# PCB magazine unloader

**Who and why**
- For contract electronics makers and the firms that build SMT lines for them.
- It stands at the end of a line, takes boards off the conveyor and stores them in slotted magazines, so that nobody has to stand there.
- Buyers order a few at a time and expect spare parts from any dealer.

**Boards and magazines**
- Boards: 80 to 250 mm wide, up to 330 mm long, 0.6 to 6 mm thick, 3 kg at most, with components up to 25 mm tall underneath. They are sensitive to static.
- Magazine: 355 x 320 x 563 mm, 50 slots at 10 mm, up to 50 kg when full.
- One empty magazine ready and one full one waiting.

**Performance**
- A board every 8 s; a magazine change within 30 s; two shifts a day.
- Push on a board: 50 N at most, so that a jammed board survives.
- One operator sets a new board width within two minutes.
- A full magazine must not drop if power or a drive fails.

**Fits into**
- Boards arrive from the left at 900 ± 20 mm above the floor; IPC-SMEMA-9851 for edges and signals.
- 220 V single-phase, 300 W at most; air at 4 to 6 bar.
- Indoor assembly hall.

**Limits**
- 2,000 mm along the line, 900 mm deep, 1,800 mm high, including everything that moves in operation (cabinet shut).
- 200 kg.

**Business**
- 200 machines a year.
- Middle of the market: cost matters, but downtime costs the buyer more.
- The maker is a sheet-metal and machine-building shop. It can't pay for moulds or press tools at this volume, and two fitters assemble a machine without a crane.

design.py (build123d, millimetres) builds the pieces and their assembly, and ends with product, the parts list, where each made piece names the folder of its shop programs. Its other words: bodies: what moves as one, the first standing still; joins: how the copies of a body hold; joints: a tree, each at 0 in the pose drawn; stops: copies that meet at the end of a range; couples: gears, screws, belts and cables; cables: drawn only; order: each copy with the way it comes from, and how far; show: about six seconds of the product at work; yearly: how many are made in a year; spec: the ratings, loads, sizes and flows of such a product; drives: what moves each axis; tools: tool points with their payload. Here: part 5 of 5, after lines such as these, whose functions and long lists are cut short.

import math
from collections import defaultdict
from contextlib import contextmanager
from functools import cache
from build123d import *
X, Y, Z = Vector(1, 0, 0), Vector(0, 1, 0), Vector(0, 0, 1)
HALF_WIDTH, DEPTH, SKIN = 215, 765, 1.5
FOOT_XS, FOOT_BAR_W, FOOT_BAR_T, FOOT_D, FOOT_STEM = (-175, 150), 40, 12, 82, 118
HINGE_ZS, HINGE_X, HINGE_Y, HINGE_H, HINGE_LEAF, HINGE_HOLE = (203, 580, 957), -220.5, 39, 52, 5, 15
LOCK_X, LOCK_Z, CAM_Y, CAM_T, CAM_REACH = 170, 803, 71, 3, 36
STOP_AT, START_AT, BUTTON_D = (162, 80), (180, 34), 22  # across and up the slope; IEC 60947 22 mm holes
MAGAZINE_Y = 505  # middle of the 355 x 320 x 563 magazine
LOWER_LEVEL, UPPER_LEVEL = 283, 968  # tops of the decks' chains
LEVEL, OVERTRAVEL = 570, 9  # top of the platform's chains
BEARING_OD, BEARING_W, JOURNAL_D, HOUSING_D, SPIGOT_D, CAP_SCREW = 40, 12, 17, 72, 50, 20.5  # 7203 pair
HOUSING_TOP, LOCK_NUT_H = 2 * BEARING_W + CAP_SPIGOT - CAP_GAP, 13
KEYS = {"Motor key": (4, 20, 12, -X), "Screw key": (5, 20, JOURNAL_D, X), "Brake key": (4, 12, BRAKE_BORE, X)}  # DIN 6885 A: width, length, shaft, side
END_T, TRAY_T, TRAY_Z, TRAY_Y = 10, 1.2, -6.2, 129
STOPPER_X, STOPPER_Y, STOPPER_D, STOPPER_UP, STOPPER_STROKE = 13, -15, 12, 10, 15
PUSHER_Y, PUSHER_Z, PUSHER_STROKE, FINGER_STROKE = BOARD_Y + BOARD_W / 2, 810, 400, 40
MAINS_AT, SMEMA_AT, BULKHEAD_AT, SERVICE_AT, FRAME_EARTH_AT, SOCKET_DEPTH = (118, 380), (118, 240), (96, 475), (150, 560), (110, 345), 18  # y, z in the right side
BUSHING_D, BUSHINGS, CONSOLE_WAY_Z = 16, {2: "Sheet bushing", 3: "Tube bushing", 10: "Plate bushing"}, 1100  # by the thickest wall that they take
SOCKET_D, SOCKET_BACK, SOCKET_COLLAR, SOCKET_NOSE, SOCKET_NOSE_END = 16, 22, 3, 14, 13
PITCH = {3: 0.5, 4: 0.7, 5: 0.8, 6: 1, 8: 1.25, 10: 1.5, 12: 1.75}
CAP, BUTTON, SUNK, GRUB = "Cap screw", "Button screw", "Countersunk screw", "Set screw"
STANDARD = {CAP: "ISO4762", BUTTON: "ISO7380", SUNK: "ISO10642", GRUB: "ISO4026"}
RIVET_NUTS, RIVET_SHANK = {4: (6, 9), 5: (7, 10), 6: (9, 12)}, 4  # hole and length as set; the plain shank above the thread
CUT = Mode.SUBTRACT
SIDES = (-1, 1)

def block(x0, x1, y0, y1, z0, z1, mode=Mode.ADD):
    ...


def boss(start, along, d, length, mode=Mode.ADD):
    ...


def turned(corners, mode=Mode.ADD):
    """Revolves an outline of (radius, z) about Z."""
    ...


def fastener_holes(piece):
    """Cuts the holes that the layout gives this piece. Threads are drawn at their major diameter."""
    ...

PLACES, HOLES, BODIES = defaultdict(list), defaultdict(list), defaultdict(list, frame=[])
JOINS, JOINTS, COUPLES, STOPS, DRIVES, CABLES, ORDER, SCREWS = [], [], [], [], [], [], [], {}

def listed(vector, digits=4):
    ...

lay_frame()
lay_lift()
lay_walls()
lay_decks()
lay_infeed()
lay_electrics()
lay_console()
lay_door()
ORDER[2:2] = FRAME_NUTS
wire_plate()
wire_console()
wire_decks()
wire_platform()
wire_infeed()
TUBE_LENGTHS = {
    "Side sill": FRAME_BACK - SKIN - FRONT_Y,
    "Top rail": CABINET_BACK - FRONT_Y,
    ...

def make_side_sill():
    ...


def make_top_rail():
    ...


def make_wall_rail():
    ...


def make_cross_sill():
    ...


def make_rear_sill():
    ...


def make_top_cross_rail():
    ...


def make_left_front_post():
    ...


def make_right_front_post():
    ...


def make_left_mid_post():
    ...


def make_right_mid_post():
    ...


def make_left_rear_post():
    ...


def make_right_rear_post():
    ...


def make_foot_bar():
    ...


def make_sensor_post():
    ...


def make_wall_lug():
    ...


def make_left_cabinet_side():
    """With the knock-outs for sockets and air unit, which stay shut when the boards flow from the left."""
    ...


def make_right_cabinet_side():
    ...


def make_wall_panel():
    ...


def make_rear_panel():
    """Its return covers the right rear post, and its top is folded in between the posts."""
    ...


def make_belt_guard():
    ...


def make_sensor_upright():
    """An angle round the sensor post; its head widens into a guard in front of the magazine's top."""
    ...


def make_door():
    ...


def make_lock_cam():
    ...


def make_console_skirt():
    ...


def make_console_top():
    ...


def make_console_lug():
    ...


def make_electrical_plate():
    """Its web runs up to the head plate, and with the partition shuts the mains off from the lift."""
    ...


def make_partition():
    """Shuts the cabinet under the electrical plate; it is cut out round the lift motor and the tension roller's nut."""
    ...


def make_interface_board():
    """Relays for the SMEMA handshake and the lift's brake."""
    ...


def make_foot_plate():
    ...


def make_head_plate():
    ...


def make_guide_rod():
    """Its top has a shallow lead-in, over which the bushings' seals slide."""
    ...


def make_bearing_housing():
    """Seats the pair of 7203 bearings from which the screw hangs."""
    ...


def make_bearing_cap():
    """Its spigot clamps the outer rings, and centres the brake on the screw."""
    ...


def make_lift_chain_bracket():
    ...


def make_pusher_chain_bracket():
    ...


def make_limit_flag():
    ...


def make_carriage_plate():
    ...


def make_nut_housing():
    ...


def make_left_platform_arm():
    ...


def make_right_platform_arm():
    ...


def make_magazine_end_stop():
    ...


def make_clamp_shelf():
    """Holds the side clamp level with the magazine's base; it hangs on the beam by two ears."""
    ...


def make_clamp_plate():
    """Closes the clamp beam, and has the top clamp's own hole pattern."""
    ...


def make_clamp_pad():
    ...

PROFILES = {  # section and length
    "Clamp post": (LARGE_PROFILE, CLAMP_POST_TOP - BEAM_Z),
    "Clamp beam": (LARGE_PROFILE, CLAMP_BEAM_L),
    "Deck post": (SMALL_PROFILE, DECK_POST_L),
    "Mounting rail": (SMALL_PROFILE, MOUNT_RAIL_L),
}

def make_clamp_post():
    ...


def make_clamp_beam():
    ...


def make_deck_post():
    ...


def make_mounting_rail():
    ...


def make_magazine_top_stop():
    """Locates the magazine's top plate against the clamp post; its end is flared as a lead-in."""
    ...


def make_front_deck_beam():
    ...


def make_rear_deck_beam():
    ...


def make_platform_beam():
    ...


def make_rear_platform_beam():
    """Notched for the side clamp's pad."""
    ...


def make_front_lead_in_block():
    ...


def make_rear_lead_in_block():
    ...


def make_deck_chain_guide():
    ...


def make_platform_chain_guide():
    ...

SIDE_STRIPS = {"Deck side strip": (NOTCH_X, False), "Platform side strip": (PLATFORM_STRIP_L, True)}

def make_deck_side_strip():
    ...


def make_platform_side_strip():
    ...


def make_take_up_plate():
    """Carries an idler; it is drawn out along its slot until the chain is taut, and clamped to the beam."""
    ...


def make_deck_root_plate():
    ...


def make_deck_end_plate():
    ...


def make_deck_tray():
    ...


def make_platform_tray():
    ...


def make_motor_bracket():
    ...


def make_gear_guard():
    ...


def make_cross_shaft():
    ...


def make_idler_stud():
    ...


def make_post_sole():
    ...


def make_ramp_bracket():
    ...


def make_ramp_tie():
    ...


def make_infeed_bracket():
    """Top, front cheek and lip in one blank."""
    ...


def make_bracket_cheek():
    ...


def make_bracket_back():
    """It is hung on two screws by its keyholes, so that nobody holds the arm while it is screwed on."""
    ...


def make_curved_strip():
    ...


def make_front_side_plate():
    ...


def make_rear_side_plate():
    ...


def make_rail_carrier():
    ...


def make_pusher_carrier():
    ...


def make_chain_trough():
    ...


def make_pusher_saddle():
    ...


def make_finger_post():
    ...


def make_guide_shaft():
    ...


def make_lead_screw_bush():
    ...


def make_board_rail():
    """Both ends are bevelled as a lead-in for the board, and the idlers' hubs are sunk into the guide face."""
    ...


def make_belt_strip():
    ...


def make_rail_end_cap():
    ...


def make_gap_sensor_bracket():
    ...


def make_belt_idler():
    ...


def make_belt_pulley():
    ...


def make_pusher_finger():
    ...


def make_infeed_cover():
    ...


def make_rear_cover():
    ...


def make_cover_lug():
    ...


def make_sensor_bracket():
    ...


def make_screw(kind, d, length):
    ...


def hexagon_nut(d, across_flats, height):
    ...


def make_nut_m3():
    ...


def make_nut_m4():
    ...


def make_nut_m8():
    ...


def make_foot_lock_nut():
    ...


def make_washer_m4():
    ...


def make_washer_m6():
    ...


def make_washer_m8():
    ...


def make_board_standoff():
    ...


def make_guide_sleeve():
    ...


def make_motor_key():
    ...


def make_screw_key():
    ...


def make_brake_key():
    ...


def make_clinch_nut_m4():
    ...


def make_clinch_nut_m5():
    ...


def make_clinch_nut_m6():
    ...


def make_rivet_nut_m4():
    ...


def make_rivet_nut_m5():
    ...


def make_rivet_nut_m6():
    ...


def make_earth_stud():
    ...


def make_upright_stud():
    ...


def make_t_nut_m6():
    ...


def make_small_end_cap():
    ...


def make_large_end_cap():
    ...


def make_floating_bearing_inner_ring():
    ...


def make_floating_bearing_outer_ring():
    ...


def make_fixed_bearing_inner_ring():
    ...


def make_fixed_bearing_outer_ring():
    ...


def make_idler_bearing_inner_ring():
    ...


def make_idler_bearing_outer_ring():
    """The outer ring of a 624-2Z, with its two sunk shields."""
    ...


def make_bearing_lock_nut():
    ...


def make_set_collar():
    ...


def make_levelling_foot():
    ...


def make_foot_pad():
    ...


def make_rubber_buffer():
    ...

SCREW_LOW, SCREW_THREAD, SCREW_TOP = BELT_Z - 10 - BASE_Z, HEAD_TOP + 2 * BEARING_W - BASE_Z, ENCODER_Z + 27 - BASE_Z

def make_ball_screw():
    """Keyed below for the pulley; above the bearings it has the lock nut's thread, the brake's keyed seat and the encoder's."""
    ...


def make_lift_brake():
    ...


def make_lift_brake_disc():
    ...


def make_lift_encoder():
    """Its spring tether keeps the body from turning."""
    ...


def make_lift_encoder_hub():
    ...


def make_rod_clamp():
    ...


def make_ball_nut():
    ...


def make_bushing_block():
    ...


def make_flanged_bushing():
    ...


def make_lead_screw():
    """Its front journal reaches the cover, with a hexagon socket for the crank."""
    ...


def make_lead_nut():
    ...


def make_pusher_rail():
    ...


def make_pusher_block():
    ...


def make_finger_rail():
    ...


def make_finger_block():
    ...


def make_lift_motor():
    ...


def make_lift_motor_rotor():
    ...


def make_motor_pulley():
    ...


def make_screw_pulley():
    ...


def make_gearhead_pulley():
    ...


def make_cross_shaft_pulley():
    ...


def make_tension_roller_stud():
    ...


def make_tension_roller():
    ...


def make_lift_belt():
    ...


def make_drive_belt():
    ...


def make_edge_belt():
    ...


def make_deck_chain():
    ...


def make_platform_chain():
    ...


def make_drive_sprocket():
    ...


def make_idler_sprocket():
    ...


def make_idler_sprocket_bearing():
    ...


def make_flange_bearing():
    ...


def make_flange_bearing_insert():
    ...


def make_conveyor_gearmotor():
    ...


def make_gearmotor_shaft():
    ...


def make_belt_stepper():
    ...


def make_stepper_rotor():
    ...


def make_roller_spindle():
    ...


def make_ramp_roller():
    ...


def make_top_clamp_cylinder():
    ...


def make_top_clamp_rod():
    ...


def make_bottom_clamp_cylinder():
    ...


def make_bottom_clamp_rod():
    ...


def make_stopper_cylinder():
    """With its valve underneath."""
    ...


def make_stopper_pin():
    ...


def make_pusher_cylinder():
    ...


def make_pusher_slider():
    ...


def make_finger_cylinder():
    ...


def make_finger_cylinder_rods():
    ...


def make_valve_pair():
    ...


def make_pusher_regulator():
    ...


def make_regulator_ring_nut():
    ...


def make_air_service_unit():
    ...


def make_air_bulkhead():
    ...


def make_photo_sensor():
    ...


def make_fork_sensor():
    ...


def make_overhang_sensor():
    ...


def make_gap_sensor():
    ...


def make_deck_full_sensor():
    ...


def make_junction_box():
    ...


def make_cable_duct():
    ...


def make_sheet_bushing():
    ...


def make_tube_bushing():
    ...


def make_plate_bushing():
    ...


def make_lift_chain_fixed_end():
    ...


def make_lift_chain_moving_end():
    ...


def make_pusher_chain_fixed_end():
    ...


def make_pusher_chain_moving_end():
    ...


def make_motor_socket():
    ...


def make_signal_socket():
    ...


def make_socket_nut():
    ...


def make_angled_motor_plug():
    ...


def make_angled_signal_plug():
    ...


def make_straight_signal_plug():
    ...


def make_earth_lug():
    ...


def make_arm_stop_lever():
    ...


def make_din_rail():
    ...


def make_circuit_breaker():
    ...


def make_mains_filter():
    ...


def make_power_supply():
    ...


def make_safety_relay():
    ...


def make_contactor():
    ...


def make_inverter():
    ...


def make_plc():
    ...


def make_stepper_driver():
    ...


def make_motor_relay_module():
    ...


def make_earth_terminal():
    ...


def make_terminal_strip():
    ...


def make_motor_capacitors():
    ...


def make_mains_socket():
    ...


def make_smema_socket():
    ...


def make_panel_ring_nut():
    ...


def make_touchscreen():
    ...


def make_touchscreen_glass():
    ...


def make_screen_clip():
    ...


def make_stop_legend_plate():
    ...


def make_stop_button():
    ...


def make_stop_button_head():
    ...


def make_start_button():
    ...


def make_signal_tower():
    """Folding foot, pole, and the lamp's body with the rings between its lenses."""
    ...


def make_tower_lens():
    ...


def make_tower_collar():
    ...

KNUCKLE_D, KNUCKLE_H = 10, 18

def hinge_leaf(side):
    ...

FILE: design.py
def make_hinge_frame_leaf():
    with BuildPart() as part:
        hinge_leaf(1)
        boss((0, 0, -HINGE_H / 2), Z, KNUCKLE_D, HINGE_H)
        boss((0, 0, -KNUCKLE_H / 2 - 0.1), Z, KNUCKLE_D + 1.6, KNUCKLE_H + 0.2, CUT)
        boss((0, 0, -HINGE_H / 2), Z, 5, HINGE_H)
        fastener_holes("Hinge frame leaf")
    return part.part


def make_hinge_door_leaf():
    with BuildPart() as part:
        hinge_leaf(-1)
        for side in SIDES:
            boss((0, 0, side * KNUCKLE_H / 2), side * Z, KNUCKLE_D + 1.6, HINGE_H, CUT)
        boss((0, 0, -KNUCKLE_H / 2), Z, KNUCKLE_D, KNUCKLE_H)
        boss((0, 0, -HINGE_H / 2), Z, 5.1, HINGE_H, CUT)
        fastener_holes("Hinge door leaf")
    return part.part


def make_lock_barrel():
    with BuildPart() as part:
        turned([(6.05, -5), (11, -5), (12.5, -3), (12.5, 0), (9.5, 0), (9.5, CAM_Y - 0.3), (6.05, CAM_Y - 0.3)])
        boss((0, 0, 30), Z, 16.2, 6, CUT)
        block(-9, 9, -9, -1, 30, 36, Mode.ADD)
        block(-9, -1, -9, 9, 30, 36, Mode.ADD)
        turned([(6.05, -5), (13, -5), (13, 0), (9.5, 0), (9.5, CAM_Y), (6.05, CAM_Y)], Mode.INTERSECT)
    return part.part


def make_lock_plug():
    with BuildPart() as part:
        boss((0, 0, -5.5), Z, 12, CAM_Y + 5.5)
        block(-4, 4, -4, 4, CAM_Y, CAM_Y + CAM_T - 0.2)
        block(5, 7.9, -1, 1, 30.1, 35.9)
        block(-0.8, 0.8, -4, 4, -5.5, 8, CUT)
        fastener_holes("Lock plug")
    return part.part


def make_lock_nut():
    return hexagon_nut(19, 22, 4)


# ---------------------------------------------------------------------------------------------- product

S235, DC01, C45, TURNING_STEEL, SHAFT_STEEL = "mild steel S235", "steel DC01", "steel C45", "free-cutting steel 11SMnPb30", "hardened shaft steel"
PLATE_ALLOY, PROFILE_ALLOY, ACETAL = "aluminium 6061-T6", "aluminium 6063-T6", "acetal (POM)"
WHITE, ZINC, ANODISED, BLACK, BLACKENED, STEEL = "#f1f1ef paint", "zinc steel", "aluminium", "black plastic", "blackened steel", "steel"

MADE = [  # material, finish, pieces
    (S235, WHITE, [*TUBE_LENGTHS, "Sensor post", "Foot bar", "Wall lug"]),
    (DC01, WHITE, ["Left cabinet side", "Right cabinet side", "Wall panel", "Rear panel", "Belt guard", "Sensor upright", "Door", "Console skirt", "Console top", "Deck tray", "Platform tray", "Ramp bracket", "Infeed bracket", "Bracket cheek", "Bracket back", "Curved strip", "Infeed cover", "Rear cover"]),
    (DC01, ZINC, ["Lock cam", "Console lug", "Limit flag", "Clamp shelf", "Motor bracket", "Gear guard", "Cover lug", "Sensor bracket", "Gap sensor bracket", "Lift chain bracket", "Pusher chain bracket", "Chain trough", "Pusher saddle"]),
    ("galvanised steel DX51D", ZINC, ["Electrical plate", "Partition"]),
    (S235, ZINC, ["Post sole", "Magazine end stop", "Take-up plate"]),
    (S235, BLACKENED, ["Magazine top stop"]),
    (SHAFT_STEEL, "chrome", ["Guide rod", "Guide shaft", "Cross shaft"]),
    (C45, BLACKENED, ["Bearing housing"]),
    (TURNING_STEEL, BLACKENED, ["Idler stud"]),
    ("phosphor bronze", "bronze", ["Lead screw bush"]),
    (PLATE_ALLOY, ANODISED, ["Foot plate", "Head plate", "Carriage plate", "Nut housing", "Left platform arm", "Right platform arm", "Deck root plate", "Deck end plate", "Ramp tie", "Front side plate", "Rear side plate", "Rail carrier", "Pusher carrier", "Belt pulley", "Bearing cap", "Clamp plate", "Finger post"]),
    (PROFILE_ALLOY, ANODISED, [*PROFILES, "Front deck beam", "Rear deck beam", "Platform beam", "Rear platform beam", "Board rail"]),
    (ACETAL, BLACK, ["Front lead-in block", "Rear lead-in block", "Belt strip", "Rail end cap", *SIDE_STRIPS]),
    (f"{ACETAL}, static-dissipative", BLACK, ["Pusher finger"]),
    (PLATE_ALLOY, "black anodised aluminium", ["Belt idler"]),
    ("HDPE", BLACK, ["Deck chain guide", "Platform chain guide"]),
    ("rubber", "black rubber", ["Clamp pad"]),
    ("FR4", "green", ["Interface board"]),
]

STANDARD_PARTS = {
    "Nut M3": "ISO4032 M3", "Nut M4": "ISO4032 M4", "Nut M8": "ISO4032 M8", "Foot lock nut": "ISO4035 M12", "Washer M4": "ISO7089 M4", "Washer M6": "ISO7089 M6", "Washer M8": "ISO7089 M8",
    "Board standoff": "STANDOFF M3x8", "Clinch nut M4": "CLINCH M4", "Clinch nut M5": "CLINCH M5", "Clinch nut M6": "CLINCH M6", "Earth stud": "STUD M4x12", "Upright stud": "STUD M4x22",
    "Floating bearing inner ring": "BEARING 6003", "Floating bearing outer ring": "BEARING 6003", "Idler bearing inner ring": "BEARING 624", "Idler bearing outer ring": "BEARING 624",
}  # fmt: skip

GREY, DARK, LIGHT = "grey plastic", "dark grey paint", "#e8e8e8 plastic"
UNITS = {  # as sold: (piece, material, finish, grams) of each of its parts
    "T-slot nut M6 with spring ball, slot 8": [("T-nut M6", "steel", ZINC, 6)],
    **{f"blind rivet nut M{d}, steel, small countersunk head": [(f"Rivet nut M{d}", "steel", ZINC, grams)] for d, grams in ((4, 1), (5, 1.4), (6, 3))},
    "profile end cap 30 x 60": [("Small end cap", "PA6", BLACK, 6)],
    "profile end cap 40 x 80": [("Large end cap", "PA6", BLACK, 11)],
    "angular contact ball bearing 7203 B, 17 x 40 x 12": [("Fixed bearing inner ring", "steel", STEEL, 25), ("Fixed bearing outer ring", "steel", STEEL, 40)],
    "self-locking bearing nut M17 x 1": [("Bearing lock nut", "steel", BLACKENED, 36)],
    **{f"parallel key DIN 6885 A {width} x {width} x {length}": [(key, "steel", STEEL, grams)] for (key, (width, length, *_)), grams in zip(KEYS.items(), (2.4, 3.7, 1.4))},
    "steel spacer sleeve 10 x 6.4 x 33": [("Guide sleeve", "steel", ZINC, 12)],
    "set collar 14 x 25 x 10": [("Set collar", "steel", BLACKENED, 26)],
    "levelling foot 82 mm, M12, with rubber pad": [("Levelling foot", "steel", "chrome", 290), ("Foot pad", "rubber", "#d8642a rubber", 22)],
    "rubber buffer 20 x 10 with M6 stud": [("Rubber buffer", "rubber", "black rubber", 12)],
    "ball screw SFU2510, 25 x 10 lead, ends machined": [("Ball screw", "steel", STEEL, 3350), ("Ball nut", "steel", STEEL, 550)],
    "linear ball bushing block SC30UU": [("Bushing block", "aluminium", ANODISED, 735)],
    "flanged shaft clamp SHF30": [("Rod clamp", "aluminium", ANODISED, 110)],
    "profile rail MGN9, 495 long": [("Pusher rail", "steel", STEEL, 188)],
    "profile rail MGN9, 80 long": [("Finger rail", "steel", STEEL, 30)],
    "ball block MGN9H": [("Pusher block", "steel", STEEL, 26)],
    "ball block MGN9H, light preload": [("Finger block", "steel", STEEL, 26)],
    "flanged linear ball bushing LMK16UU": [("Flanged bushing", "steel", STEEL, 120)],
    "lead screw Tr14 x 3 with flange nut, ends machined": [("Lead screw", "steel", STEEL, 350), ("Lead nut", "bronze", "bronze", 80)],
    "three-phase motor 220 V 120 W 1400 rpm, 90 mm frame, keyed shaft": [("Lift motor", "aluminium", DARK, 2400), ("Lift motor rotor", "steel", STEEL, 900)],
    "spring-applied power-off brake 24 V 13 W, 3 N m, keyed bore 12": [("Lift brake", "steel", ZINC, 700), ("Lift brake disc", "steel", STEEL, 70)],
    "hollow-shaft incremental encoder 24 V, 1000 pulses, channels A and B, bore 8": [("Lift encoder", "aluminium", DARK, 90), ("Lift encoder hub", "steel", STEEL, 18)],
    "timing pulley HTD 5M, 15 teeth, bore 12 with keyway": [("Motor pulley", "steel", BLACKENED, 55)],
    "timing pulley HTD 5M, 60 teeth, bore 17 with keyway": [("Screw pulley", "aluminium", ANODISED, 300)],
    "timing pulley HTD 5M, 16 teeth, bore 10": [("Gearhead pulley", "steel", BLACKENED, 65)],
    "timing pulley HTD 5M, 18 teeth, bore 12": [("Cross shaft pulley", "steel", BLACKENED, 72)],
    "toothed belt HTD 175-5M-15": [("Drive belt", "rubber", "black rubber", 10)],
    "belt tension roller 24 x 18, with ball bearings and M8 stud": [("Tension roller stud", "steel", BLACKENED, 30), ("Tension roller", "steel", STEEL, 40)],
    "toothed belt HTD 500-5M-15": [("Lift belt", "rubber", "black rubber", 30)],
    "endless elastic antistatic flat belt 3.5 x 1": [("Edge belt", "rubber", "#2c3a34 rubber", 7)],
    "roller chain 06B-1, 128 links": [("Deck chain", "steel", BLACKENED, 500)],
    "roller chain 06B-1, 68 links": [("Platform chain", "steel", BLACKENED, 265)],
    "sprocket 06B-1, 12 teeth, bore 12": [("Drive sprocket", "steel", BLACKENED, 60)],
    "idler sprocket 06B-1, 12 teeth, with ball bearing, bore 10": [("Idler sprocket", "steel", BLACKENED, 35), ("Idler sprocket bearing", "steel", STEEL, 9)],
    "flange ball bearing KFL001 with set-screw collar, bore 12": [("Flange bearing", "zinc", ZINC, 50), ("Flange bearing insert", "steel", STEEL, 25)],
    "reversible geared motor 220 V 25 W, 80 mm frame, 20:1": [("Conveyor gearmotor", "aluminium", DARK, 2100), ("Gearmotor shaft", "steel", STEEL, 50)],
    "stepper motor NEMA 17, 24 V 1.5 A, 0.4 N m": [("Belt stepper", "steel", "black paint", 260), ("Stepper rotor", "steel", STEEL, 20)],
    "gravity roller 25 x 324 with ball bearings": [("Roller spindle", "steel", STEEL, 200), ("Ramp roller", "steel", "chrome", 280)],
    "guided air cylinder MGP, 20 mm bore, 20 mm stroke, with reed switches": [("Top clamp cylinder", "aluminium", ANODISED, 370), ("Top clamp rod", "steel", STEEL, 230)],
    "guided air cylinder MGP, 20 mm bore, 10 mm stroke, with reed switches": [("Bottom clamp cylinder", "aluminium", ANODISED, 310), ("Bottom clamp rod", "steel", STEEL, 210)],
    "stopper air cylinder, 20 mm bore, 15 mm stroke, spring extended, with 3/2 solenoid valve 24 V 1 W": [("Stopper cylinder", "aluminium", ANODISED, 170), ("Stopper pin", "steel", STEEL, 60)],
    "rodless air cylinder, 16 mm bore, 400 mm stroke, with cushions and reed switches": [("Pusher cylinder", "aluminium", ANODISED, 520), ("Pusher slider", "aluminium", ANODISED, 140)],
    "twin-rod air cylinder, 2 x 10 mm bore, 40 mm stroke, with reed switch": [("Finger cylinder", "aluminium", ANODISED, 120), ("Finger cylinder rods", "steel", STEEL, 45)],
    "two 5/2 solenoid valves 24 V 2.5 W on a manifold, with exhaust throttles": [("Valve pair", "aluminium", ANODISED, 340)],
    "panel air regulator 0.2 to 2 bar": [("Pusher regulator", "zinc", BLACK, 140), ("Regulator ring nut", "PA6", BLACK, 5)],
    "air filter regulator 6 bar with gauge, dump valve and pressure switch": [("Air service unit", "aluminium", DARK, 380)],
    "air bulkhead fitting with three outlets for 6 and 4 mm tube": [("Air bulkhead", "brass", "chrome", 45)],
    "photoelectric sensor 24 V": [("Photo sensor", "PBT", BLACK, 20)],
    "flat photoelectric sensor 24 V with background suppression": [("Gap sensor", "PBT", BLACK, 5)],
    "photoelectric fork sensor 24 V, 5 mm slot": [("Fork sensor", "PBT", BLACK, 4)],
    "round photoelectric sensor 24 V with flange": [("Overhang sensor", "PBT", BLACK, 25)],
    "capacitive sensor 24 V, 52 mm, with bracket": [("Deck full sensor", "PBT", BLACK, 60)],
    "sensor and valve junction box 24 V, 8 ways": [("Junction box", "PA6", GREY, 80)],
    "self-adhesive wiring duct 10 x 10": [("Cable duct", "PVC", BLACK, 30)],
    **{f"nylon snap bushing for a 16 mm hole, wall to {wall} mm": [(name, "PA6", BLACK, 1)] for wall, name in BUSHINGS.items()},
    "energy chain, inside 15 x 16, bend radius 48, 520 long, with its first end link": [("Lift chain fixed end", "PA6", BLACK, 12)],
    "end link with strain relief, for energy chain 15 x 16": [("Lift chain moving end", "PA6", BLACK, 12)],
    "energy chain, inside 10 x 10, bend radius 28, 290 long, with its first end link": [("Pusher chain fixed end", "PA6", BLACK, 4)],
    "end link with strain relief, for energy chain 10 x 10": [("Pusher chain moving end", "PA6", BLACK, 4)],
    "keyed panel socket 250 V 5 A, 4 pins and earth": [("Motor socket", "PA6", BLACK, 12)],
    "keyed panel socket 60 V 3 A, 12 pins": [("Signal socket", "PA6", BLACK, 12)],
    "socket nut M16 x 1": [("Socket nut", "brass", "chrome", 4)],
    "keyed angled plug with screw ring and cord grip, 250 V 5 A, 4 pins and earth": [("Angled motor plug", "PA6", BLACK, 16)],
    "keyed angled plug with screw ring and cord grip, 60 V 3 A, 12 pins": [("Angled signal plug", "PA6", BLACK, 16)],
    "keyed straight plug with screw ring and cord grip, 60 V 3 A, 12 pins": [("Straight signal plug", "PA6", BLACK, 16)],
    "ring terminal M4": [("Earth lug", "copper", "copper", 1)],
    "clamp lever M6": [("Arm stop lever", "zinc", BLACK, 35)],
    "mounting rail EN 60715, 35 x 7.5": [("DIN rail", "steel", ZINC, 110)],
    "circuit breaker with main switch, 2 poles, 230 V 6 A": [("Circuit breaker", "PA6", LIGHT, 220)],
    "mains filter 230 V 6 A": [("Mains filter", "steel", ZINC, 200)],
    "power supply 230 V to 24 V 5 A": [("Power supply", "PC", GREY, 420)],
    "safety relay 24 V, 2 channels": [("Safety relay", "PA6", "yellow plastic", 180)],
    "contactor 9 A, coil 24 V": [("Contactor", "PA6", GREY, 340)],
    "closed-loop vector inverter 230 V 0.2 kW 1.6 A, with encoder and limit inputs and brake relay": [("Inverter", "PC", "dark grey plastic", 600)],
    "PLC 24 V, 24 inputs and 16 outputs": [("PLC", "PC", LIGHT, 550)],
    "stepper driver 24 V 2 A": [("Stepper driver", "aluminium", BLACK, 110)],
    "relay module, 6 relays 230 V 5 A, coils 24 V": [("Motor relay module", "PA6", "green plastic", 200)],
    "earth terminal block, 12 ways": [("Earth terminal", "PA6", "#9bbd2a plastic", 60)],
    "terminal blocks 2.5 mm2, 30 ways": [("Terminal strip", "PA6", GREY, 240)],
    "three motor capacitors 1.8 uF 450 V in a rail holder": [("Motor capacitors", "PA6", BLACK, 110)],
    "mains inlet socket 250 V 10 A, 3 pins, M22, with shrouded terminals": [("Mains socket", "PA6", BLACK, 25)],
    "SMEMA socket, CPC shell 17, 14 pins, square flange": [("SMEMA socket", "PA6", BLACK, 20)],
    "ring nut M22 x 1": [("Panel ring nut", "PA6", BLACK, 3)],
    "touchscreen 7 inch, 24 V 6 W": [("Touchscreen", "ABS", "#c9cdd2 plastic", 520), ("Touchscreen glass", "glass", "#2b323a plastic", 80)],
    "panel clip of the touchscreen": [("Screen clip", "steel", ZINC, 30)],
    "legend plate 60 mm": [("Stop legend plate", "ABS", "#f0d010 plastic", 3)],
    "emergency stop button 22 mm, 2 NC, 24 V": [("Stop button", "PA6", BLACK, 40), ("Stop button head", "PA6", "#d81e1e plastic", 10)],
    "push button 22 mm, 1 NO, 24 V": [("Start button", "PA6", "#0f8a3c plastic", 25)],
    "LED signal tower 24 V 4 W, 3 tiers with buzzer, on a folding foot": [("Signal tower", "ABS", "#f1f1f4 plastic", 380), ("Tower lens", "PC", "#b4b6bb plastic", 20), ("Tower collar", "PA6", BLACK, 6)],
    "butt hinge 56 x 52": [("Hinge frame leaf", "zinc", "black paint", 50), ("Hinge door leaf", "zinc", "black paint", 42)],
    "cam lock 19 mm, long barrel": [("Lock barrel", "zinc", "#3a3a3c paint", 75), ("Lock plug", "brass", "chrome", 60), ("Lock nut", "steel", ZINC, 6)],
}

THREADS = {  # of bought parts, beside their tapped holes: male, diameter, pitch, from z, to z
    "T-nut M6": (False, 6, 1, 2.9, -2.2),
    **{f"Rivet nut M{d}": (False, d, PITCH[d], -RIVET_SHANK, -length) for d, (_, length) in RIVET_NUTS.items()},
    "Tension roller stud": (True, 8, 1.25, 10, 23),
    "Bearing lock nut": (False, JOURNAL_D, 1, 0, LOCK_NUT_H),
    "Ball screw": (True, JOURNAL_D, 1, SCREW_THREAD - 1, SCREW_THREAD + LOCK_NUT_H + 1),
    "Levelling foot": (True, 12, 1.75, 39, FOOT_STEM),
    "Rubber buffer": (True, 6, 1, 0, -10),
    "Arm stop lever": (True, 6, 1, 0, -7),
    "Pusher regulator": (True, 28, 1, 0, 9),
    "Regulator ring nut": (False, 28, 1, 0, 7),
    "Panel ring nut": (False, BUTTON_D, 1, 0, 6),
    "Lock barrel": (True, 19, 1, 0, CAM_Y - 0.3),
    "Lock nut": (False, 19, 1, 0, 4),
    **dict.fromkeys(["Air bulkhead", "Mains socket"], (True, BUTTON_D, 1, 0, -SOCKET_DEPTH)),
    **dict.fromkeys(["Stop button", "Start button"], (True, BUTTON_D, 1, 0, -16)),
    "Socket nut": (False, SOCKET_D, 1, 0, 4),
    **dict.fromkeys(["Motor socket", "Signal socket"], [(True, SOCKET_D, 1, 0, -SOCKET_BACK), (True, SOCKET_NOSE, 1, SOCKET_COLLAR, SOCKET_NOSE_END)]),
    **dict.fromkeys(["Angled motor plug", "Angled signal plug", "Straight signal plug"], (False, SOCKET_NOSE, 1, SOCKET_COLLAR, SOCKET_NOSE_END)),
}


def threads_of(piece):
    tapped = [h for h in HOLES[piece] if h["kind"] == "tap"]
    found = [{"male": False, "d": h["d"], "pitch": PITCH[h["d"]], "from": h["at"], "to": listed(Vector(h["at"]) + Vector(h["along"]) * h["depth"])} for h in tapped]
    own = THREADS.get(piece, [])
    for male, d, pitch, start, end in own if isinstance(own, list) else [own]:
        found.append({"male": male, "d": d, "pitch": pitch, "from": [0, 0, start], "to": [0, 0, end]})
    return {"threads": found} if found else {}


PIECES = {
    **{name: {"folder": name.lower().replace(" ", "_").replace("-", "_"), "material": material, "finish": finish} for material, finish, names in MADE for name in names},
    **{name: {"bought": f"{STANDARD[kind]} M{d}x{length}"} for name, (kind, d, length) in SCREWS.items()},
    **{name: {"bought": sold} for name, sold in STANDARD_PARTS.items()},
    **{name: {"bought": sold, "material": material, "finish": finish, "grams": grams, **threads_of(name)} for sold, parts in UNITS.items() for name, material, finish, grams in parts},
}

TO_UPPER, TO_LOWER = UPPER_LEVEL - LEVEL, LOWER_LEVEL - LEVEL
SHOW = [
    {"move": {"top clamp": 16, "bottom clamp": 6, "front belt": 900, "rear belt": 900}, "seconds": 0.8},  # the clamps stop where they meet a magazine
    {"move": {"finger": FINGER_STROKE}, "seconds": 0.3},
    {"move": {"pusher": PUSHER_STROKE}, "seconds": 1.1},
    {"move": {"pusher": 0, "finger": 0}, "seconds": 0.7},
    {"move": {"lift": TO_LOWER}, "seconds": 1.1},
    {"move": {"top clamp": 0, "bottom clamp": 0, "platform chains": 720, "lower deck chains": 720}, "seconds": 0.7},
    {"move": {"lift": TO_UPPER}, "seconds": 1.6},
    {"move": {"stopper": -STOPPER_STROKE}, "seconds": 0.2},
    {"move": {"platform chains": 0, "upper deck chains": -720}, "seconds": 0.7},
    {"move": {"stopper": 0}, "seconds": 0.2},
    {"move": {"lift": 0}, "seconds": 1},
]


def copies(piece, shape):
    return [shape.moved(place) for place in PLACES[piece]]


if __name__ == "__main__":
    assembly = Compound(children=[
        *copies("Side sill", make_side_sill()),  # Side sill
        *copies("Cross sill", make_cross_sill()),  # Cross sill
        *copies("Rear sill", make_rear_sill()),  # Rear sill
        *copies("Foot bar", make_foot_bar()),  # Foot bar
        *copies("Left front post", make_left_front_post()),  # Left front post
        *copies("Left mid post", make_left_mid_post()),  # Left mid post
        *copies("Left rear post", make_left_rear_post()),  # Left rear post
        *copies("Top rail", make_top_rail()),  # Top rail
        *copies("Right front post", make_right_front_post()),  # Right front post
        *copies("Right mid post", make_right_mid_post()),  # Right mid post
        *copies("Right rear post", make_right_rear_post()),  # Right rear post
        *copies("Top cross rail", make_top_cross_rail()),  # Top cross rail
        *copies("Wall rail", make_wall_rail()),  # Wall rail
        *copies("Sensor post", make_sensor_post()),  # Sensor post
        *copies("Wall lug", make_wall_lug()),  # Wall lug
        *copies("Left cabinet side", make_left_cabinet_side()),  # Left cabinet side
        *copies("Right cabinet side", make_right_cabinet_side()),  # Right cabinet side
        *copies("Earth stud", make_earth_stud()),  # Earth stud
        *copies("Earth lug", make_earth_lug()),  # Earth lug
        *copies("Nut M4", make_nut_m4()),  # Nut M4
        *copies("Levelling foot", make_levelling_foot()),  # Levelling foot
        *copies("Foot pad", make_foot_pad()),  # Foot pad
        *copies("Foot lock nut", make_foot_lock_nut()),  # Foot lock nut
        *copies("Tube bushing", make_tube_bushing()),  # Tube bushing
        *copies("Foot plate", make_foot_plate()),  # Foot plate
        *copies("Tension roller stud", make_tension_roller_stud()),  # Tension roller stud
        *copies("Tension roller", make_tension_roller()),  # Tension roller
        *copies("Washer M8", make_washer_m8()),  # Washer M8
        *copies("Nut M8", make_nut_m8()),  # Nut M8
        *copies("Guide rod", make_guide_rod()),  # Guide rod
        *copies("Rubber buffer", make_rubber_buffer()),  # Rubber buffer
        *copies("Lift motor", make_lift_motor()),  # Lift motor
        *copies("Lift motor rotor", make_lift_motor_rotor()),  # Lift motor rotor
        *copies("Rivet nut M6", make_rivet_nut_m6()),  # Rivet nut M6
        *copies("Carriage plate", make_carriage_plate()),  # Carriage plate
        *copies("Bushing block", make_bushing_block()),  # Bushing block
        *copies("Nut housing", make_nut_housing()),  # Nut housing
        *copies("Ball nut", make_ball_nut()),  # Ball nut
        *copies("Ball screw", make_ball_screw()),  # Ball screw
        *copies("Floating bearing inner ring", make_floating_bearing_inner_ring()),  # Floating bearing inner ring
        *copies("Floating bearing outer ring", make_floating_bearing_outer_ring()),  # Floating bearing outer ring
        *copies("Valve pair", make_valve_pair()),  # Valve pair
        *copies("Lift chain bracket", make_lift_chain_bracket()),  # Lift chain bracket
        *copies("Lift chain moving end", make_lift_chain_moving_end()),  # Lift chain moving end
        *copies("Left platform arm", make_left_platform_arm()),  # Left platform arm
        *copies("Photo sensor", make_photo_sensor()),  # Photo sensor
        *copies("Platform beam", make_platform_beam()),  # Platform beam
        *copies("Rear platform beam", make_rear_platform_beam()),  # Rear platform beam
        *copies("Platform chain guide", make_platform_chain_guide()),  # Platform chain guide
        *copies("Guide sleeve", make_guide_sleeve()),  # Guide sleeve
        *copies("Washer M6", make_washer_m6()),  # Washer M6
        *copies("Platform side strip", make_platform_side_strip()),  # Platform side strip
        *copies("Cross shaft", make_cross_shaft()),  # Cross shaft
        *copies("Cross shaft pulley", make_cross_shaft_pulley()),  # Cross shaft pulley
        *copies("Drive sprocket", make_drive_sprocket()),  # Drive sprocket
        *copies("Flange bearing", make_flange_bearing()),  # Flange bearing
        *copies("Flange bearing insert", make_flange_bearing_insert()),  # Flange bearing insert
        *copies("Motor bracket", make_motor_bracket()),  # Motor bracket
        *copies("Clinch nut M6", make_clinch_nut_m6()),  # Clinch nut M6
        *copies("Conveyor gearmotor", make_conveyor_gearmotor()),  # Conveyor gearmotor
        *copies("Gearmotor shaft", make_gearmotor_shaft()),  # Gearmotor shaft
        *copies("Gearhead pulley", make_gearhead_pulley()),  # Gearhead pulley
        *copies("Drive belt", make_drive_belt()),  # Drive belt
        *copies("Gear guard", make_gear_guard()),  # Gear guard
        *copies("Clinch nut M4", make_clinch_nut_m4()),  # Clinch nut M4
        *copies("Take-up plate", make_take_up_plate()),  # Take-up plate
        *copies("Idler stud", make_idler_stud()),  # Idler stud
        *copies("Idler sprocket bearing", make_idler_sprocket_bearing()),  # Idler sprocket bearing
        *copies("Idler sprocket", make_idler_sprocket()),  # Idler sprocket
        *copies("Platform chain", make_platform_chain()),  # Platform chain
        *copies("T-nut M6", make_t_nut_m6()),  # T-nut M6
        *copies("Right platform arm", make_right_platform_arm()),  # Right platform arm
        *copies("Platform tray", make_platform_tray()),  # Platform tray
        *copies("Magazine end stop", make_magazine_end_stop()),  # Magazine end stop
        *copies("Clamp post", make_clamp_post()),  # Clamp post
        *copies("Magazine top stop", make_magazine_top_stop()),  # Magazine top stop
        *copies("Clamp beam", make_clamp_beam()),  # Clamp beam
        *copies("Large end cap", make_large_end_cap()),  # Large end cap
        *copies("Clamp plate", make_clamp_plate()),  # Clamp plate
        *copies("Top clamp cylinder", make_top_clamp_cylinder()),  # Top clamp cylinder
        *copies("Top clamp rod", make_top_clamp_rod()),  # Top clamp rod
        *copies("Clamp pad", make_clamp_pad()),  # Clamp pad
        *copies("Clamp shelf", make_clamp_shelf()),  # Clamp shelf
        *copies("Clinch nut M5", make_clinch_nut_m5()),  # Clinch nut M5
        *copies("Bottom clamp cylinder", make_bottom_clamp_cylinder()),  # Bottom clamp cylinder
        *copies("Bottom clamp rod", make_bottom_clamp_rod()),  # Bottom clamp rod
        *copies("Junction box", make_junction_box()),  # Junction box
        *copies("Limit flag", make_limit_flag()),  # Limit flag
        *copies("Head plate", make_head_plate()),  # Head plate
        *copies("Rod clamp", make_rod_clamp()),  # Rod clamp
        *copies("Bearing housing", make_bearing_housing()),  # Bearing housing
        *copies("Fixed bearing inner ring", make_fixed_bearing_inner_ring()),  # Fixed bearing inner ring
        *copies("Fixed bearing outer ring", make_fixed_bearing_outer_ring()),  # Fixed bearing outer ring
        *copies("Bearing lock nut", make_bearing_lock_nut()),  # Bearing lock nut
        *copies("Bearing cap", make_bearing_cap()),  # Bearing cap
        *copies("Brake key", make_brake_key()),  # Brake key
        *copies("Lift brake", make_lift_brake()),  # Lift brake
        *copies("Lift brake disc", make_lift_brake_disc()),  # Lift brake disc
        *copies("Lift encoder", make_lift_encoder()),  # Lift encoder
        *copies("Lift encoder hub", make_lift_encoder_hub()),  # Lift encoder hub
        *copies("Fork sensor", make_fork_sensor()),  # Fork sensor
        *copies("Motor key", make_motor_key()),  # Motor key
        *copies("Motor pulley", make_motor_pulley()),  # Motor pulley
        *copies("Screw key", make_screw_key()),  # Screw key
        *copies("Screw pulley", make_screw_pulley()),  # Screw pulley
        *copies("Lift belt", make_lift_belt()),  # Lift belt
        *copies("Belt guard", make_belt_guard()),  # Belt guard
        *copies("Rivet nut M5", make_rivet_nut_m5()),  # Rivet nut M5
        *copies("Wall panel", make_wall_panel()),  # Wall panel
        *copies("Sheet bushing", make_sheet_bushing()),  # Sheet bushing
        *copies("Signal socket", make_signal_socket()),  # Signal socket
        *copies("Socket nut", make_socket_nut()),  # Socket nut
        *copies("Rear panel", make_rear_panel()),  # Rear panel
        *copies("Sensor upright", make_sensor_upright()),  # Sensor upright
        *copies("Upright stud", make_upright_stud()),  # Upright stud
        *copies("Overhang sensor", make_overhang_sensor()),  # Overhang sensor

        *copies("Deck root plate", make_deck_root_plate()),  # Deck root plate
        *copies("Motor socket", make_motor_socket()),  # Motor socket
        *copies("Front deck beam", make_front_deck_beam()),  # Front deck beam
        *copies("Rear deck beam", make_rear_deck_beam()),  # Rear deck beam
        *copies("Deck chain guide", make_deck_chain_guide()),  # Deck chain guide
        *copies("Deck side strip", make_deck_side_strip()),  # Deck side strip
        *copies("Deck chain", make_deck_chain()),  # Deck chain
        *copies("Deck end plate", make_deck_end_plate()),  # Deck end plate
        *copies("Front lead-in block", make_front_lead_in_block()),  # Front lead-in block
        *copies("Rear lead-in block", make_rear_lead_in_block()),  # Rear lead-in block
        *copies("Deck tray", make_deck_tray()),  # Deck tray
        *copies("Angled motor plug", make_angled_motor_plug()),  # Angled motor plug
        *copies("Angled signal plug", make_angled_signal_plug()),  # Angled signal plug
        *copies("Plate bushing", make_plate_bushing()),  # Plate bushing
        *copies("Stopper cylinder", make_stopper_cylinder()),  # Stopper cylinder
        *copies("Stopper pin", make_stopper_pin()),  # Stopper pin
        *copies("Deck post", make_deck_post()),  # Deck post
        *copies("Post sole", make_post_sole()),  # Post sole
        *copies("Small end cap", make_small_end_cap()),  # Small end cap
        *copies("Deck full sensor", make_deck_full_sensor()),  # Deck full sensor
        *copies("Ramp bracket", make_ramp_bracket()),  # Ramp bracket
        *copies("Ramp tie", make_ramp_tie()),  # Ramp tie
        *copies("Roller spindle", make_roller_spindle()),  # Roller spindle
        *copies("Ramp roller", make_ramp_roller()),  # Ramp roller
        *copies("Mounting rail", make_mounting_rail()),  # Mounting rail
        *copies("Arm stop lever", make_arm_stop_lever()),  # Arm stop lever
        *copies("Infeed bracket", make_infeed_bracket()),  # Infeed bracket
        *copies("Bracket cheek", make_bracket_cheek()),  # Bracket cheek
        *copies("Bracket back", make_bracket_back()),  # Bracket back
        *copies("Curved strip", make_curved_strip()),  # Curved strip
        *copies("Pusher regulator", make_pusher_regulator()),  # Pusher regulator
        *copies("Regulator ring nut", make_regulator_ring_nut()),  # Regulator ring nut
        *copies("Pusher carrier", make_pusher_carrier()),  # Pusher carrier
        *copies("Flanged bushing", make_flanged_bushing()),  # Flanged bushing
        *copies("Lead nut", make_lead_nut()),  # Lead nut
        *copies("Lead screw", make_lead_screw()),  # Lead screw
        *copies("Set collar", make_set_collar()),  # Set collar
        *copies("Chain trough", make_chain_trough()),  # Chain trough
        *copies("Pusher chain fixed end", make_pusher_chain_fixed_end()),  # Pusher chain fixed end
        *copies("Pusher rail", make_pusher_rail()),  # Pusher rail
        *copies("Pusher block", make_pusher_block()),  # Pusher block
        *copies("Pusher cylinder", make_pusher_cylinder()),  # Pusher cylinder
        *copies("Pusher slider", make_pusher_slider()),  # Pusher slider
        *copies("Pusher saddle", make_pusher_saddle()),  # Pusher saddle
        *copies("Pusher chain bracket", make_pusher_chain_bracket()),  # Pusher chain bracket
        *copies("Pusher chain moving end", make_pusher_chain_moving_end()),  # Pusher chain moving end
        *copies("Finger cylinder", make_finger_cylinder()),  # Finger cylinder
        *copies("Finger cylinder rods", make_finger_cylinder_rods()),  # Finger cylinder rods
        *copies("Finger rail", make_finger_rail()),  # Finger rail
        *copies("Finger block", make_finger_block()),  # Finger block
        *copies("Finger post", make_finger_post()),  # Finger post
        *copies("Pusher finger", make_pusher_finger()),  # Pusher finger
        *copies("Rail carrier", make_rail_carrier()),  # Rail carrier
        *copies("Board rail", make_board_rail()),  # Board rail
        *copies("Belt strip", make_belt_strip()),  # Belt strip
        *copies("Rail end cap", make_rail_end_cap()),  # Rail end cap
        *copies("Belt stepper", make_belt_stepper()),  # Belt stepper
        *copies("Stepper rotor", make_stepper_rotor()),  # Stepper rotor
        *copies("Belt pulley", make_belt_pulley()),  # Belt pulley
        *copies("Washer M4", make_washer_m4()),  # Washer M4
        *copies("Belt idler", make_belt_idler()),  # Belt idler
        *copies("Idler bearing inner ring", make_idler_bearing_inner_ring()),  # Idler bearing inner ring
        *copies("Idler bearing outer ring", make_idler_bearing_outer_ring()),  # Idler bearing outer ring
        *copies("Edge belt", make_edge_belt()),  # Edge belt
        *copies("Guide shaft", make_guide_shaft()),  # Guide shaft
        *copies("Front side plate", make_front_side_plate()),  # Front side plate
        *copies("Lead screw bush", make_lead_screw_bush()),  # Lead screw bush
        *copies("Gap sensor bracket", make_gap_sensor_bracket()),  # Gap sensor bracket
        *copies("Gap sensor", make_gap_sensor()),  # Gap sensor
        *copies("Rear side plate", make_rear_side_plate()),  # Rear side plate
        *copies("Cover lug", make_cover_lug()),  # Cover lug
        *copies("Sensor bracket", make_sensor_bracket()),  # Sensor bracket
        *copies("Cable duct", make_cable_duct()),  # Cable duct
        *copies("Rear cover", make_rear_cover()),  # Rear cover
        *copies("Straight signal plug", make_straight_signal_plug()),  # Straight signal plug
        *copies("Infeed cover", make_infeed_cover()),  # Infeed cover
        *copies("Mains socket", make_mains_socket()),  # Mains socket
        *copies("Panel ring nut", make_panel_ring_nut()),  # Panel ring nut
        *copies("Air bulkhead", make_air_bulkhead()),  # Air bulkhead
        *copies("SMEMA socket", make_smema_socket()),  # SMEMA socket
        *copies("Nut M3", make_nut_m3()),  # Nut M3
        *copies("Air service unit", make_air_service_unit()),  # Air service unit
        *copies("Electrical plate", make_electrical_plate()),  # Electrical plate
        *copies("Lift chain fixed end", make_lift_chain_fixed_end()),  # Lift chain fixed end
        *copies("Board standoff", make_board_standoff()),  # Board standoff
        *copies("Interface board", make_interface_board()),  # Interface board
        *copies("DIN rail", make_din_rail()),  # DIN rail
        *copies("Circuit breaker", make_circuit_breaker()),  # Circuit breaker
        *copies("Mains filter", make_mains_filter()),  # Mains filter
        *copies("Power supply", make_power_supply()),  # Power supply
        *copies("Safety relay", make_safety_relay()),  # Safety relay
        *copies("Contactor", make_contactor()),  # Contactor
        *copies("Inverter", make_inverter()),  # Inverter
        *copies("PLC", make_plc()),  # PLC
        *copies("Stepper driver", make_stepper_driver()),  # Stepper driver
        *copies("Motor relay module", make_motor_relay_module()),  # Motor relay module
        *copies("Earth terminal", make_earth_terminal()),  # Earth terminal
        *copies("Terminal strip", make_terminal_strip()),  # Terminal strip
        *copies("Motor capacitors", make_motor_capacitors()),  # Motor capacitors
        *copies("Partition", make_partition()),  # Partition
        *copies("Console lug", make_console_lug()),  # Console lug
        *copies("Console skirt", make_console_skirt()),  # Console skirt
        *copies("Console top", make_console_top()),  # Console top
        *copies("Touchscreen", make_touchscreen()),  # Touchscreen
        *copies("Touchscreen glass", make_touchscreen_glass()),  # Touchscreen glass
        *copies("Screen clip", make_screen_clip()),  # Screen clip
        *copies("Stop legend plate", make_stop_legend_plate()),  # Stop legend plate
        *copies("Stop button", make_stop_button()),  # Stop button
        *copies("Stop button head", make_stop_button_head()),  # Stop button head
        *copies("Start button", make_start_button()),  # Start button
        *copies("Signal tower", make_signal_tower()),  # Signal tower
        *copies("Tower collar", make_tower_collar()),  # Tower collar
        *copies("Tower lens", make_tower_lens()),  # Tower lens
        *copies("Door", make_door()),  # Door
        *copies("Lock barrel", make_lock_barrel()),  # Lock barrel
        *copies("Lock plug", make_lock_plug()),  # Lock plug
        *copies("Lock nut", make_lock_nut()),  # Lock nut
        *copies("Lock cam", make_lock_cam()),  # Lock cam
        *copies("Hinge frame leaf", make_hinge_frame_leaf()),  # Hinge frame leaf
        *copies("Hinge door leaf", make_hinge_door_leaf()),  # Hinge door leaf
        *copies("Rivet nut M4", make_rivet_nut_m4()),  # Rivet nut M4
        *copies("Button screw M3x6", make_screw(BUTTON, 3, 6)),  # Button screw M3x6
        *copies("Button screw M3x6, thread lock", make_screw(BUTTON, 3, 6)),  # Button screw M3x6, thread lock
        *copies("Button screw M3x10", make_screw(BUTTON, 3, 10)),  # Button screw M3x10
        *copies("Button screw M4x6", make_screw(BUTTON, 4, 6)),  # Button screw M4x6
        *copies("Button screw M4x6, thread lock", make_screw(BUTTON, 4, 6)),  # Button screw M4x6, thread lock
        *copies("Button screw M4x10", make_screw(BUTTON, 4, 10)),  # Button screw M4x10
        *copies("Button screw M4x10, thread lock", make_screw(BUTTON, 4, 10)),  # Button screw M4x10, thread lock
        *copies("Button screw M4x12", make_screw(BUTTON, 4, 12)),  # Button screw M4x12
        *copies("Button screw M4x12, thread lock", make_screw(BUTTON, 4, 12)),  # Button screw M4x12, thread lock
        *copies("Button screw M4x16", make_screw(BUTTON, 4, 16)),  # Button screw M4x16
        *copies("Button screw M5x10", make_screw(BUTTON, 5, 10)),  # Button screw M5x10
        *copies("Button screw M5x10, thread lock", make_screw(BUTTON, 5, 10)),  # Button screw M5x10, thread lock
        *copies("Button screw M5x12", make_screw(BUTTON, 5, 12)),  # Button screw M5x12
        *copies("Button screw M5x16", make_screw(BUTTON, 5, 16)),  # Button screw M5x16
        *copies("Button screw M5x16, thread lock", make_screw(BUTTON, 5, 16)),  # Button screw M5x16, thread lock
        *copies("Button screw M6x10", make_screw(BUTTON, 6, 10)),  # Button screw M6x10
        *copies("Button screw M6x12", make_screw(BUTTON, 6, 12)),  # Button screw M6x12
        *copies("Button screw M6x20, thread lock", make_screw(BUTTON, 6, 20)),  # Button screw M6x20, thread lock
        *copies("Button screw M6x25", make_screw(BUTTON, 6, 25)),  # Button screw M6x25
        *copies("Cap screw M3x6", make_screw(CAP, 3, 6)),  # Cap screw M3x6
        *copies("Cap screw M3x6, thread lock", make_screw(CAP, 3, 6)),  # Cap screw M3x6, thread lock
        *copies("Cap screw M3x10", make_screw(CAP, 3, 10)),  # Cap screw M3x10
        *copies("Cap screw M3x14", make_screw(CAP, 3, 14)),  # Cap screw M3x14
        *copies("Cap screw M3x14, thread lock", make_screw(CAP, 3, 14)),  # Cap screw M3x14, thread lock
        *copies("Cap screw M4x8", make_screw(CAP, 4, 8)),  # Cap screw M4x8
        *copies("Cap screw M4x12", make_screw(CAP, 4, 12)),  # Cap screw M4x12
        *copies("Cap screw M4x16", make_screw(CAP, 4, 16)),  # Cap screw M4x16
        *copies("Cap screw M4x20", make_screw(CAP, 4, 20)),  # Cap screw M4x20
        *copies("Cap screw M4x40, thread lock", make_screw(CAP, 4, 40)),  # Cap screw M4x40, thread lock
        *copies("Cap screw M5x45, thread lock", make_screw(CAP, 5, 45)),  # Cap screw M5x45, thread lock
        *copies("Cap screw M5x60", make_screw(CAP, 5, 60)),  # Cap screw M5x60
        *copies("Cap screw M5x100", make_screw(CAP, 5, 100)),  # Cap screw M5x100
        *copies("Cap screw M6x10, thread lock", make_screw(CAP, 6, 10)),  # Cap screw M6x10, thread lock
        *copies("Cap screw M6x12, thread lock", make_screw(CAP, 6, 12)),  # Cap screw M6x12, thread lock
        *copies("Cap screw M6x16, thread lock", make_screw(CAP, 6, 16)),  # Cap screw M6x16, thread lock
        *copies("Cap screw M6x20", make_screw(CAP, 6, 20)),  # Cap screw M6x20
        *copies("Cap screw M6x20, thread lock", make_screw(CAP, 6, 20)),  # Cap screw M6x20, thread lock
        *copies("Cap screw M6x25", make_screw(CAP, 6, 25)),  # Cap screw M6x25
        *copies("Cap screw M6x25, thread lock", make_screw(CAP, 6, 25)),  # Cap screw M6x25, thread lock
        *copies("Cap screw M6x30", make_screw(CAP, 6, 30)),  # Cap screw M6x30
        *copies("Cap screw M6x30, thread lock", make_screw(CAP, 6, 30)),  # Cap screw M6x30, thread lock
        *copies("Cap screw M6x35", make_screw(CAP, 6, 35)),  # Cap screw M6x35
        *copies("Cap screw M6x45", make_screw(CAP, 6, 45)),  # Cap screw M6x45
        *copies("Cap screw M6x45, thread lock", make_screw(CAP, 6, 45)),  # Cap screw M6x45, thread lock
        *copies("Cap screw M8x25", make_screw(CAP, 8, 25)),  # Cap screw M8x25
        *copies("Cap screw M10x25", make_screw(CAP, 10, 25)),  # Cap screw M10x25
        *copies("Countersunk screw M3x6, thread lock", make_screw(SUNK, 3, 6)),  # Countersunk screw M3x6, thread lock
        *copies("Countersunk screw M3x8, thread lock", make_screw(SUNK, 3, 8)),  # Countersunk screw M3x8, thread lock
        *copies("Countersunk screw M3x10, thread lock", make_screw(SUNK, 3, 10)),  # Countersunk screw M3x10, thread lock
        *copies("Countersunk screw M3x16, thread lock", make_screw(SUNK, 3, 16)),  # Countersunk screw M3x16, thread lock
        *copies("Countersunk screw M4x12", make_screw(SUNK, 4, 12)),  # Countersunk screw M4x12
        *copies("Countersunk screw M4x12, thread lock", make_screw(SUNK, 4, 12)),  # Countersunk screw M4x12, thread lock
        *copies("Countersunk screw M4x16", make_screw(SUNK, 4, 16)),  # Countersunk screw M4x16
        *copies("Countersunk screw M4x16, thread lock", make_screw(SUNK, 4, 16)),  # Countersunk screw M4x16, thread lock
        *copies("Countersunk screw M4x20, thread lock", make_screw(SUNK, 4, 20)),  # Countersunk screw M4x20, thread lock
        *copies("Countersunk screw M5x50", make_screw(SUNK, 5, 50)),  # Countersunk screw M5x50
        *copies("Countersunk screw M6x25", make_screw(SUNK, 6, 25)),  # Countersunk screw M6x25
        *copies("Set screw M3x4, thread lock", make_screw(GRUB, 3, 4)),  # Set screw M3x4, thread lock
        *copies("Set screw M4x4, thread lock", make_screw(GRUB, 4, 4)),  # Set screw M4x4, thread lock
        *copies("Set screw M4x5, thread lock", make_screw(GRUB, 4, 5)),  # Set screw M4x5, thread lock
        *copies("Set screw M5x8, thread lock", make_screw(GRUB, 5, 8)),  # Set screw M5x8, thread lock
    ])  # fmt: skip

product = {
    "name": "PCB magazine unloader",
    "yearly": 200,
    "pieces": PIECES,
    "bodies": dict(BODIES),
    "joins": JOINS,
    "joints": JOINTS,
    "stops": STOPS,
    "couples": COUPLES,
    "drives": DRIVES,
    "tools": [{"on": "Platform tray-1", "at": [0, MAGAZINE_Y, LEVEL + TRAY_Z + TRAY_T], "payload_kg": 50}],  # the magazine rests on the two chains beside the tray
    # Mains, 220 V 1.4 A: inlet socket, 6 A breaker and main switch, filter; from there to the 24 V supply and the contactor. Earth goes to its
    #   terminal, and on to filter, supply and inverter, and to lugs of their own on the frame, the electrical plate, the door, the lift motor,
    #   the foot plate and the three conveyors. The infeed's bracket has a lead to the frame's left side.
    # Switched mains, 220 V 1.1 A: contactor to inverter (1.6 A, for the lift motor's 0.7 A) and to the relay module, whose three pairs of
    #   relays reverse the conveyor motors (0.25 A each, with their capacitors); each motor has a 4-core lead of 0.75 mm2.
    # 24 V, 5 A: supply to terminal strip and safety relay; the strip feeds PLC, touchscreen, tower and sensors (1.6 A in all).
    # Switched 24 V, 2.5 A: the stop button's two contacts drop the safety relay, which the start button resets. It cuts the contactor, both
    #   stepper drivers (1.5 A a phase, a 4-core lead to each belt stepper) and its own terminals of the strip, which feed the air dump
    #   valve and plug J1 of the interface board; the PLC stays live.
    # Brake on the screw, 24 V 0.54 A: relay K2 and plug J4 of the interface board; it closes without power. Only the inverter's brake relay
    #   picks K2, by plug J2, while the motor has torque and there is no fault. SMEMA: relay K1 and plug J3 to the socket.
    # Inverter inputs: the encoder on the screw (A and B, 400 counts a mm), by which it positions the lift itself and trips if the screw
    #   doesn't follow the motor; both limit forks, which block their direction and drop the brake without the PLC.
    # PLC inputs: home fork, overhang sensor; by each deck's signal plug its two magazine sensors, and the full sensor or the stopper's valve; by
    #   the strip, the pressure switch. By the platform's junction box and trunk: magazine present and home, clamp reed switches, and out to
    #   two valves. By the arm's: two board sensors, gap sensor, reed switches, two valves. The lift moves only with the gap sensor and both
    #   decks' end sensors clear, and the platform either empty or its magazine home.
    # PLC outputs, 16: six motor relays, four valve signals (the clamps share one), one pulse train for both steppers, tower (3) and buzzer,
    #   and K1. The inverter takes its target heights by its serial link.
    # Air, 4 to 6 bar: service unit, bulkhead; one hose to the clamps' valves on the carriage, one by the regulator to the pusher's valves, one
    #   to the stopper.
    "cables": CABLES,
    "order": ORDER,
    "show": SHOW,
    "spec": {"grams": 160000, "volts": 220, "watts": 300, "size": [None, DEPTH, None]},
}
